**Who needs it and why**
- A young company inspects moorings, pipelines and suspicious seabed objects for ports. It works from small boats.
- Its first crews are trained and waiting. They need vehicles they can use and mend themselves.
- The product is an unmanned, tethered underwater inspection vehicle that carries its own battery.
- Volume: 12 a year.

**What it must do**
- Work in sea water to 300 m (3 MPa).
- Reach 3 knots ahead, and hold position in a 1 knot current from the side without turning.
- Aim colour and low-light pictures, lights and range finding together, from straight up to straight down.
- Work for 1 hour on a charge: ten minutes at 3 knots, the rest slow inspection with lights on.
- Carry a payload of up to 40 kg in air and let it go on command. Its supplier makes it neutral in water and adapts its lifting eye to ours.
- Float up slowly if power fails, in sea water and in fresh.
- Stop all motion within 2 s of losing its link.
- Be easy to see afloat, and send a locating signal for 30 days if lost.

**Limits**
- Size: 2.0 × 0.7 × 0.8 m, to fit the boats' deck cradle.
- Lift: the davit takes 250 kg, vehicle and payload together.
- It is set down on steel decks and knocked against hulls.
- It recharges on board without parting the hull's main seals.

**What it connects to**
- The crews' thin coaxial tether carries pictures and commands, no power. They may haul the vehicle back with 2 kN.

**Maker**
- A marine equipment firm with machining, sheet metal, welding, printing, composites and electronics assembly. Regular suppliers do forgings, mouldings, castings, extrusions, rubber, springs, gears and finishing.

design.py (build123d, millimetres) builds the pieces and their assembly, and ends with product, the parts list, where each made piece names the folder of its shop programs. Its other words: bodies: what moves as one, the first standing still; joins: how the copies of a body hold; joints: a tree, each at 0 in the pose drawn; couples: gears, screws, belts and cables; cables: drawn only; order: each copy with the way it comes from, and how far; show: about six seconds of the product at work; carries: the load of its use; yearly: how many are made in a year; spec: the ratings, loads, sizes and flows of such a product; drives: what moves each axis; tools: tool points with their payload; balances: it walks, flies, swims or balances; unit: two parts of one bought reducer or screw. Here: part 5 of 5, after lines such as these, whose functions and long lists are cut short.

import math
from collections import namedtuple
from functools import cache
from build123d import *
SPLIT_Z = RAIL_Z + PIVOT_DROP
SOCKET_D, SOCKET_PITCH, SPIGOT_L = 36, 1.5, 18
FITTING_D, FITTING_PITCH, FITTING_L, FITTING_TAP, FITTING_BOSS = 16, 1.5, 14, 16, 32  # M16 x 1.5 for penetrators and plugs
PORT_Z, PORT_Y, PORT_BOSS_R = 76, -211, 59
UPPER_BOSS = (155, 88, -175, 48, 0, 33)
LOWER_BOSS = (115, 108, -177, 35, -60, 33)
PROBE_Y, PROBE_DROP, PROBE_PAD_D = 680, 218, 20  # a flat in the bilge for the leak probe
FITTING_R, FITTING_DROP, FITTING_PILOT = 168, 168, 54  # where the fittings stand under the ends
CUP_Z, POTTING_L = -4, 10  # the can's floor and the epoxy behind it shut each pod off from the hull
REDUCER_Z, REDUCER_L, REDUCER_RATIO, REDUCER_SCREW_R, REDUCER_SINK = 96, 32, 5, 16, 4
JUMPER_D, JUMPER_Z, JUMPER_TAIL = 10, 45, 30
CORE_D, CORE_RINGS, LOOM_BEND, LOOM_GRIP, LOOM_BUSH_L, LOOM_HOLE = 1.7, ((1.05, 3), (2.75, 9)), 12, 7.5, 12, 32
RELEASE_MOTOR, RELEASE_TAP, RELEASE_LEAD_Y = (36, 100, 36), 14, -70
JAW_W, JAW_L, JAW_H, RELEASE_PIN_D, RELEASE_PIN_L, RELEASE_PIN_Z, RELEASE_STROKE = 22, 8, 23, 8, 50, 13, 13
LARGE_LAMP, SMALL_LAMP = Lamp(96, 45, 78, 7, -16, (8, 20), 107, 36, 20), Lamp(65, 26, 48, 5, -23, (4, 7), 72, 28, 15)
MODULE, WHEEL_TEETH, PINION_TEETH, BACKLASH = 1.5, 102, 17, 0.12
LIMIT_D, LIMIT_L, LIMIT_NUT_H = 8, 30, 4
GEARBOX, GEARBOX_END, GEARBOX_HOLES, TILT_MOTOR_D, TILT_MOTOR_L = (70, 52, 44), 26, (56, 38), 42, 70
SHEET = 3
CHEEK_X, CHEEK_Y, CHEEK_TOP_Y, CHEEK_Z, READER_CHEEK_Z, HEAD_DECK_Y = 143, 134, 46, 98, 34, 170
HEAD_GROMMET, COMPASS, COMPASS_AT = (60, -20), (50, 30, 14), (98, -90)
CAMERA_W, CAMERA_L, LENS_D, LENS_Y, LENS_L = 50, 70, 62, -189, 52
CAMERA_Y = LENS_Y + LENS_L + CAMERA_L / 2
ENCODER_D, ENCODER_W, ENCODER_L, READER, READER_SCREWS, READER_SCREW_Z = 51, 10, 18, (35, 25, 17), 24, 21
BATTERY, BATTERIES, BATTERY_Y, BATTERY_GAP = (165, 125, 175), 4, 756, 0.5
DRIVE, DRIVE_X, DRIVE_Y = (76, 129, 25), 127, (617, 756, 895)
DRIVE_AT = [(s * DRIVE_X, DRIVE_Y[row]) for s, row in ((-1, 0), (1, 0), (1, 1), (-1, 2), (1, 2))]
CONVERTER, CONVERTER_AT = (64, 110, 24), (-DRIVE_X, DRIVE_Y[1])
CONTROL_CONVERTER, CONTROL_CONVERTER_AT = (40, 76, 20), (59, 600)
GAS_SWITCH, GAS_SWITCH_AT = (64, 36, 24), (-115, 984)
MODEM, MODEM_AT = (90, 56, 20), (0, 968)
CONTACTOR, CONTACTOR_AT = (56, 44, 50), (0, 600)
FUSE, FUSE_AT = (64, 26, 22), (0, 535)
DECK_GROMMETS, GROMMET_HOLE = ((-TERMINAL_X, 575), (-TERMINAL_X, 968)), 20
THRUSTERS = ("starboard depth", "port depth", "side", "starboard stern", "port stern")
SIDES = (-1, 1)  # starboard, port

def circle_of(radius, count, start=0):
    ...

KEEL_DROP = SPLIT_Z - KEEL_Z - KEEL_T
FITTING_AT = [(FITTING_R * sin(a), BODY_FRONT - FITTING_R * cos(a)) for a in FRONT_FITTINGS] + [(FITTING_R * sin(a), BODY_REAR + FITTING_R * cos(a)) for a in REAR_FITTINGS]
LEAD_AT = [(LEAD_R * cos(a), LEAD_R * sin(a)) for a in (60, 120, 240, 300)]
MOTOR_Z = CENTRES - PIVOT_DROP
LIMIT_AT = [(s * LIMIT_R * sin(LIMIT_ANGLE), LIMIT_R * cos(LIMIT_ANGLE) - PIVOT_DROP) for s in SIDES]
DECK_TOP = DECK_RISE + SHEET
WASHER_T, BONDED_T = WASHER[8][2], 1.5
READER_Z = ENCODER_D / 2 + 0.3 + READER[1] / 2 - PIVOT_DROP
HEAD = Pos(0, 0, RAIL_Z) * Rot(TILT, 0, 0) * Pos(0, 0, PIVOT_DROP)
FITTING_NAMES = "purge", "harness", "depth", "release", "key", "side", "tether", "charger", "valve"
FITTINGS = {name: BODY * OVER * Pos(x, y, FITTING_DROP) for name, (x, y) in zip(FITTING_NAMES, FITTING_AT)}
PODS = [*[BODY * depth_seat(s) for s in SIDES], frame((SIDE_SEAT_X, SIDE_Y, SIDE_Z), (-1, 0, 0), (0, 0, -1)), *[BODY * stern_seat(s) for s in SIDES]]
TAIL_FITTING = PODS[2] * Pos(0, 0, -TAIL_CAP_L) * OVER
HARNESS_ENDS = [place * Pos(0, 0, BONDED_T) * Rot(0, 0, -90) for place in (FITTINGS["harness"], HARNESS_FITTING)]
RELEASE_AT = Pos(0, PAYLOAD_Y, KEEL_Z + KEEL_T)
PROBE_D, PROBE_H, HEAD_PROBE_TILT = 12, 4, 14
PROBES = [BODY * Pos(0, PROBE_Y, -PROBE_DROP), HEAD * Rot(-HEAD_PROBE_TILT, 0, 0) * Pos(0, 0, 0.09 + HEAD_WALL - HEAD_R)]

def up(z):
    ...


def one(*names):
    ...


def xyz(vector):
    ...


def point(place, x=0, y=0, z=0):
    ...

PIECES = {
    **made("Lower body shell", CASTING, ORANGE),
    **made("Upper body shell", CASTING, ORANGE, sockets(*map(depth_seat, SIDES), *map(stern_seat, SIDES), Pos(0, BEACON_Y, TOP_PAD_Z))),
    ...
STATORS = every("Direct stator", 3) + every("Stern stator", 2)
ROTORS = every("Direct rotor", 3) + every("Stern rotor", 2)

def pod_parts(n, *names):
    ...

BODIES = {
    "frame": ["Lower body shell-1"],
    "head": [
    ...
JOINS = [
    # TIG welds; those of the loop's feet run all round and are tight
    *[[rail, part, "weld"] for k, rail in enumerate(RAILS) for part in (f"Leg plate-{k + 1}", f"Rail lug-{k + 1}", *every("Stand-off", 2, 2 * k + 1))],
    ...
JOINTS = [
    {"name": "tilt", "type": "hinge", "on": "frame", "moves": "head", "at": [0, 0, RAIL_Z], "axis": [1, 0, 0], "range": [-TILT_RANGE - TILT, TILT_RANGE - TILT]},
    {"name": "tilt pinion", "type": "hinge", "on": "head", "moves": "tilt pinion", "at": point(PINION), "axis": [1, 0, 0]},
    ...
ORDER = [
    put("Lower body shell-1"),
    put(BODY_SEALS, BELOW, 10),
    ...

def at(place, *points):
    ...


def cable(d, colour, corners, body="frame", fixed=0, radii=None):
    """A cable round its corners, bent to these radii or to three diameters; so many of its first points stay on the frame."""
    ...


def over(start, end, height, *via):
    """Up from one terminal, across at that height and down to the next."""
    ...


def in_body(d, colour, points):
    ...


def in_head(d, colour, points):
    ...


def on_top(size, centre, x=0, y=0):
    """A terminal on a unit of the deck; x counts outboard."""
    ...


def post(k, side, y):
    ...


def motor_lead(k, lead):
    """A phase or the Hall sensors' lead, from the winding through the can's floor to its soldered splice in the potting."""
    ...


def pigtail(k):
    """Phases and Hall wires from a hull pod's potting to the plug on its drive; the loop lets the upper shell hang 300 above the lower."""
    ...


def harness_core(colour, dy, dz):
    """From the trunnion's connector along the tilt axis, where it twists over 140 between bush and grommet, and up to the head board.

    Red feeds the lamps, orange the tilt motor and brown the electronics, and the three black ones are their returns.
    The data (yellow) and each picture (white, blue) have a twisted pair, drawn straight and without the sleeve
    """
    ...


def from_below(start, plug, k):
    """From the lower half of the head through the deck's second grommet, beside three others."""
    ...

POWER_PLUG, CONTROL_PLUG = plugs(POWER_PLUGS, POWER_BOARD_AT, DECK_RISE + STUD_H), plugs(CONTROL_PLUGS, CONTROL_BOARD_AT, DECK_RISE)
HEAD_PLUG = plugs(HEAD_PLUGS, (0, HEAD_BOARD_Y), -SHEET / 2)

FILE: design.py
INSIDE = {name: (-x, y, FITTING_L - FITTING_DROP - BONDED_T) for name, (x, y) in zip(FITTING_NAMES, FITTING_AT)}
POST_Z, CAMERA_BACK, PENETRATOR_L = post(0, 1, 0)[2], CAMERA_Y + CAMERA_L / 2, BONDED_T + 24
LAMP_X, LAMP_Z, LAMP_Y = UPPER_BOSS[:3]
LOW_X, LOW_Z, LOW_Y = LOWER_BOSS[:3]
CORE_AT = [place for ring in CORE_RINGS for place in circle_of(*ring)]
CORE_COLOURS = ["red", "orange", "brown"] + [colour for pair in ("yellow", "white", "blue") for colour in (pair, pair, "black")]
TILT_MOTOR_END = GEARBOX[0] - GEARBOX_END + TILT_MOTOR_L

# Leads that run side by side are drawn as one cable, and the plugs at their ends are left off
# Supply rails
#   48 V: four lead batteries in series, 24 Ah, 1.15 kWh, through the 80 A main fuse; 59 A with all at full load.
#     Bus: main fuse, contactor, power board, and a fuse there for each drive (30 A stern, 10 A depth and side).
#       A relay and 22 ohms on the power board charge it from the keyed rail; the contactor closes once it reads 90 %.
#     Keyed: main fuse, power board (10 A), key switch, both converters.
#     Charge: socket, gas switch, a 10 A fuse of its own. The purge port's cap, the beacon's cap and the greased plug under it come off,
#       and 5 litres of air a minute are blown through the hull. No thread or seal in a casting is worked.
#   24 V power: converter, 12.5 A, to the control board; from there the lamps (7.5 A fuse) and, through the stop relay, tilt motor and release (5 A fuse).
#   24 V control: control converter, 3.1 A, to the control board; a 1 A fuse for the modem and the coils, and one for the head's electronics.
#   5 V: a regulator of 1 A on the control board and one on the head board, for controllers and sensors.
# Motors and lamps
#   Stern motors (19 A, 27 A peak), depth and side motors (5 A, 10 A peak): a drive each (25 A, 40 A peak), and one cable for phases and Hall sensors;
#     each drive takes speed, direction and enable from the control board.
#   Tilt motor (24 V, 1.7 A, 2.1 A when its limiter slips): H-bridge on the head board, limited to 2.4 A. Its worm is its brake.
#   Payload release (24 V, 1.25 A): a transistor on the control board, and a wet cable from its own penetrator.
#   Three lamps (24 V, 2.1 A each): a transistor each on the head board, which fades them up one by one.
# Head's harness
#   Twelve ways, from the control board to a bulkhead connector under the body, by a moulded jumper to a second one on the port trunnion, and on to the head board.
#   The jumper unplugs at both ends with the hulls shut.
# Sensors
#   Head board: tilt encoder, compass, echo sounder, two cameras, leak probe; each limit switch also gates its input of the H-bridge.
#   Control board: depth sensor, leak probe, bus voltage. RS-485 runs from the head to it and on to the modem and the tether's connector.
# Stop
#   The console's stop button, or a second without signal, opens the modem's run contact. It feeds the coils of contactor, precharge relay
#   and stop relay, so thrusters, tilt motor and release go dead whatever the controllers do; the key switch cuts all of it as well.
CABLES = [
    *[in_body(7, "black", [post(k, (-1) ** (k + 1), 1), post(k + 1, (-1) ** (k + 1), -1)]) for k in range(BATTERIES - 1)],
    in_body(7, "red", [post(0, 1, -1), *over((*DECK_GROMMETS[0], POST_Z), on_top(FUSE, FUSE_AT, -20), 95)]),
    in_body(7, "red", over(on_top(FUSE, FUSE_AT, 14), on_top(CONTACTOR, CONTACTOR_AT, 0, -10), 115)),
    in_body(7, "red", over(on_top(CONTACTOR, CONTACTOR_AT, 0, 10), POWER_PLUG["bus"], 115)),
    in_body(7, "black", [post(BATTERIES - 1, 1, 1), *over((*DECK_GROMMETS[1], POST_Z), POWER_PLUG["return"], 135)]),
    in_body(4, "red", over(on_top(FUSE, FUSE_AT, 25), POWER_PLUG["battery"], 128)),
    in_body(5, "red", over(INSIDE["key"], POWER_PLUG["key"], 105)),
    in_body(5, "red", over(INSIDE["charger"], on_top(GAS_SWITCH, GAS_SWITCH_AT, 15), 85)),
    in_body(5, "red", over(on_top(GAS_SWITCH, GAS_SWITCH_AT, -15), POWER_PLUG["charger"], 111)),
    in_body(5, "red", over(POWER_PLUG["converter"], on_top(CONVERTER, CONVERTER_AT, -20, -40), 85)),
    in_body(5, "orange", over(on_top(CONVERTER, CONVERTER_AT, -20, 40), CONTROL_PLUG["power"], 96)),
    in_body(4, "red", over(POWER_PLUG["control converter"], on_top(CONTROL_CONVERTER, CONTROL_CONVERTER_AT, 0, -25), 105)),
    in_body(4, "orange", over(on_top(CONTROL_CONVERTER, CONTROL_CONVERTER_AT, 0, 25), CONTROL_PLUG["supply"], 110)),
    *[in_body(7 if k > 2 else 5, "red", over(POWER_PLUG[name], on_top(DRIVE, DRIVE_AT[k], -30, 40 if k < 2 else -40), 90)) for k, name in enumerate(THRUSTERS)],
    *[in_body(3, "grey", over(CONTROL_PLUG[name], on_top(DRIVE, DRIVE_AT[k], -30, 10), 78 if k > 1 else 112)) for k, name in enumerate(THRUSTERS)],
    in_body(3, "grey", over(CONTROL_PLUG["contactor"], (CONTACTOR_AT[0] - 24, CONTACTOR_AT[1] + 8, DECK_TOP + 10), 100)),
    in_body(3, "grey", over(CONTROL_PLUG["sense"], POWER_PLUG["sense"], 90)),
    in_body(4, "grey", over(CONTROL_PLUG["modem"], on_top(MODEM, MODEM_AT, 10, -15), 80)),
    in_body(4, "black", over(INSIDE["tether"], on_top(MODEM, MODEM_AT, 0, 15), 85)),
    in_body(3, "grey", over(INSIDE["depth"], CONTROL_PLUG["depth sensor"], 118)),
    in_body(2, "blue", [(0, PROBE_Y - PROBE_D / 2, PROBES[0].position.Z - SPLIT_Z + 2), (0, PROBE_Y - 40, -188), *over((30, 490, -188), CONTROL_PLUG["leak"], 145)]),
    *[motor_lead(k, lead) for k in range(len(PODS)) for lead in range(len(LEAD_AT))],
    *[pigtail(k) for k in (0, 1, 3, 4)],
    in_body(8, "black", over(INSIDE["side"], on_top(DRIVE, DRIVE_AT[2], 30, 45), 91)),
    cable(8, "black", at(FITTINGS["side"], (0, 0, PENETRATOR_L), (0, 0, 60), (-50, 90, 60)) + at(TAIL_FITTING, (0, 0, 58)) + at(PODS[2], (0, 0, CUP_Z - POTTING_L))),
    in_body(4, "black", over(INSIDE["release"], CONTROL_PLUG["release"], 124)),
    cable(8, "black", at(FITTINGS["release"], (0, 0, PENETRATOR_L), (0, 0, KEEL_DROP - FITTING_DROP - RELEASE_MOTOR[2] / 2))
          + at(RELEASE_AT, *[(x, RELEASE_LEAD_Y, RELEASE_MOTOR[2] / 2) for x in (INSIDE["release"][0], -RELEASE_MOTOR[0] / 2)])),
    in_body(8, "black", over(INSIDE["harness"], CONTROL_PLUG["head"], 120)),
    cable(JUMPER_D, "black", at(HARNESS_ENDS[0], (JUMPER_TAIL, 0, JUMPER_Z), (62, 0, JUMPER_Z)) + at(HARNESS_ENDS[1], (200, 0, JUMPER_Z), (JUMPER_TAIL, 0, JUMPER_Z))),
    *[harness_core(colour, *place) for colour, place in zip(CORE_COLOURS, CORE_AT)],
    *[in_head(4, "white", [(s * LAMP_X, LAMP_Y - LARGE_LAMP.well + 1, LAMP_Z), (s * LAMP_X, -105, LAMP_Z), (s * 60, -40, LAMP_Z), (*HEAD_PLUG[name][:2], LAMP_Z), HEAD_PLUG[name]])
      for s, name in zip(SIDES, ("starboard lamp", "port lamp"))],
    in_head(4, "white", from_below([(-LOW_X, LOW_Y - SMALL_LAMP.well + 1, -LOW_Z), (-LOW_X, -125, -LOW_Z), (-45, -45, -LOW_Z)], "small lamp", 3)),
    in_head(4, "black", from_below([(LOW_X, LOW_Y + SPIGOT_L, -LOW_Z), (LOW_X, -125, -LOW_Z)], "sounder", 0)),
    in_head(4, "black", from_below([(0, CAMERA_BACK, -PORT_Z), (0, -30, -PORT_Z)], "low-light camera", 2)),
    in_head(2, "blue", from_below([xyz((HEAD.inverse() * PROBES[1] * up(PROBE_H)).position), (0, -42, -170)], "leak", 1)),
    in_head(4, "black", [(0, CAMERA_BACK, PORT_Z), (0, -30, PORT_Z), (*HEAD_PLUG["colour camera"][:2], PORT_Z), HEAD_PLUG["colour camera"]]),
    in_head(3, "grey", over((*COMPASS_AT, SHEET / 2 + COMPASS[2]), HEAD_PLUG["compass"], 40)),
    in_head(3, "grey", over((CHEEK_X + READER[2] / 2, 0, READER_Z + READER[1] / 2), HEAD_PLUG["encoder"], 50)),
    *[in_head(3, "grey", [(LIMIT_L - CHEEK_X - LIMIT_NUT_H, y, z), (-95, y, z), (*HEAD_PLUG[name][:2], z), HEAD_PLUG[name]]) for (y, z), name in zip(LIMIT_AT, ("limit up", "limit down"))],
    in_head(4, "red", [(SHEET - CHEEK_X + GEARBOX[2] / 2, y, MOTOR_Z) for y in (TILT_MOTOR_END, TILT_MOTOR_END + 28)]
            + [(HEAD_PLUG["tilt motor"][0], y, MOTOR_Z) for y in (TILT_MOTOR_END + 28, HEAD_PLUG["tilt motor"][1])] + [HEAD_PLUG["tilt motor"]]),
]

product = {
    "name": "PLUTO underwater inspection vehicle",
    "yearly": 12,
    "pieces": PIECES,
    "bodies": BODIES,
    "joins": JOINS,
    "joints": JOINTS,
    "couples": [
        {"follows": "tilt pinion", "drive": "tilt", "ratio": WHEEL_TEETH / PINION_TEETH, "between": one("Tilt pinion", "Tilt wheel")},
        *[{"follows": f"{THRUSTERS[n + 2]} rotor", "drive": THRUSTERS[n + 2], "ratio": REDUCER_RATIO, "between": pod_parts(n, "Reducer sun", "Reducer carrier"), "unit": True} for n in (1, 2)],
    ],
    "drives": [
        # 6 N m and 10 rpm through 6 to 1. The head asks 14 N m in air, and 30 N m at 300 m with the friction of seals, bushes and thrust collars
        # A push or a knock of over 42 N m slips the limiter; the encoder reads the head itself, so the angle isn't lost
        {"joint": "tilt", "by": one("Tilt motor", "Tilt motor shaft"), "rated": 34, "peak": 42, "speed": 10, "brake": True},
        # Direct, up to 1,800 rpm: about 65 N each. The stern pair 1.05 N m and 7,500 rpm through 5 to 1: 200 N each at rest, and 165 N at 4 knots
        *[{"joint": name, "by": [STATORS[k], ROTORS[k]], "rated": 1.0 if k < 3 else 5.0, "peak": 2.0 if k < 3 else 7.0, "speed": 10800 if k < 3 else 9000} for k, name in enumerate(THRUSTERS)],
        # Under the payload's whole 400 N the pin rubs in the eye and in its bores with 240 N, and with 400 N if it is fouled (friction 0.3 and 0.5)
        {"joint": "release", "by": one("Payload release", "Release pin"), "rated": 1000, "peak": 1000, "speed": 10},
    ],
    # The payload is made neutral in water. It hangs below the skids, and is hooked on with the vehicle on its trestles
    "tools": [{"on": "Payload release-1", "at": point(RELEASE_AT, z=RELEASE_PIN_Z), "payload_kg": 40}],
    "balances": True,  # it swims
    "carries": [{"on": ["Payload release-1"], "newtons": 400}],
    "cables": CABLES,
    "order": ORDER,
    "show": [
        {"move": {"starboard depth": -1080, "port depth": 1080, "tilt": 70}, "seconds": 1.6},
        {"light": True, "seconds": 0.4},
        {"move": {"release": RELEASE_STROKE}, "seconds": 1.3},
        {"move": {"starboard stern": -1440, "port stern": 1440, "tilt": -70, "release": 0}, "seconds": 2.2},
        {"move": {"side": 1080, "starboard stern": -2160, "port stern": 720, "tilt": 0}, "seconds": 1.6},
    ],
    "spec": {"size": [600, 1740, 685], "grams": 160000, "volts": 48, "ip": 68, "run_hours": 1},
}
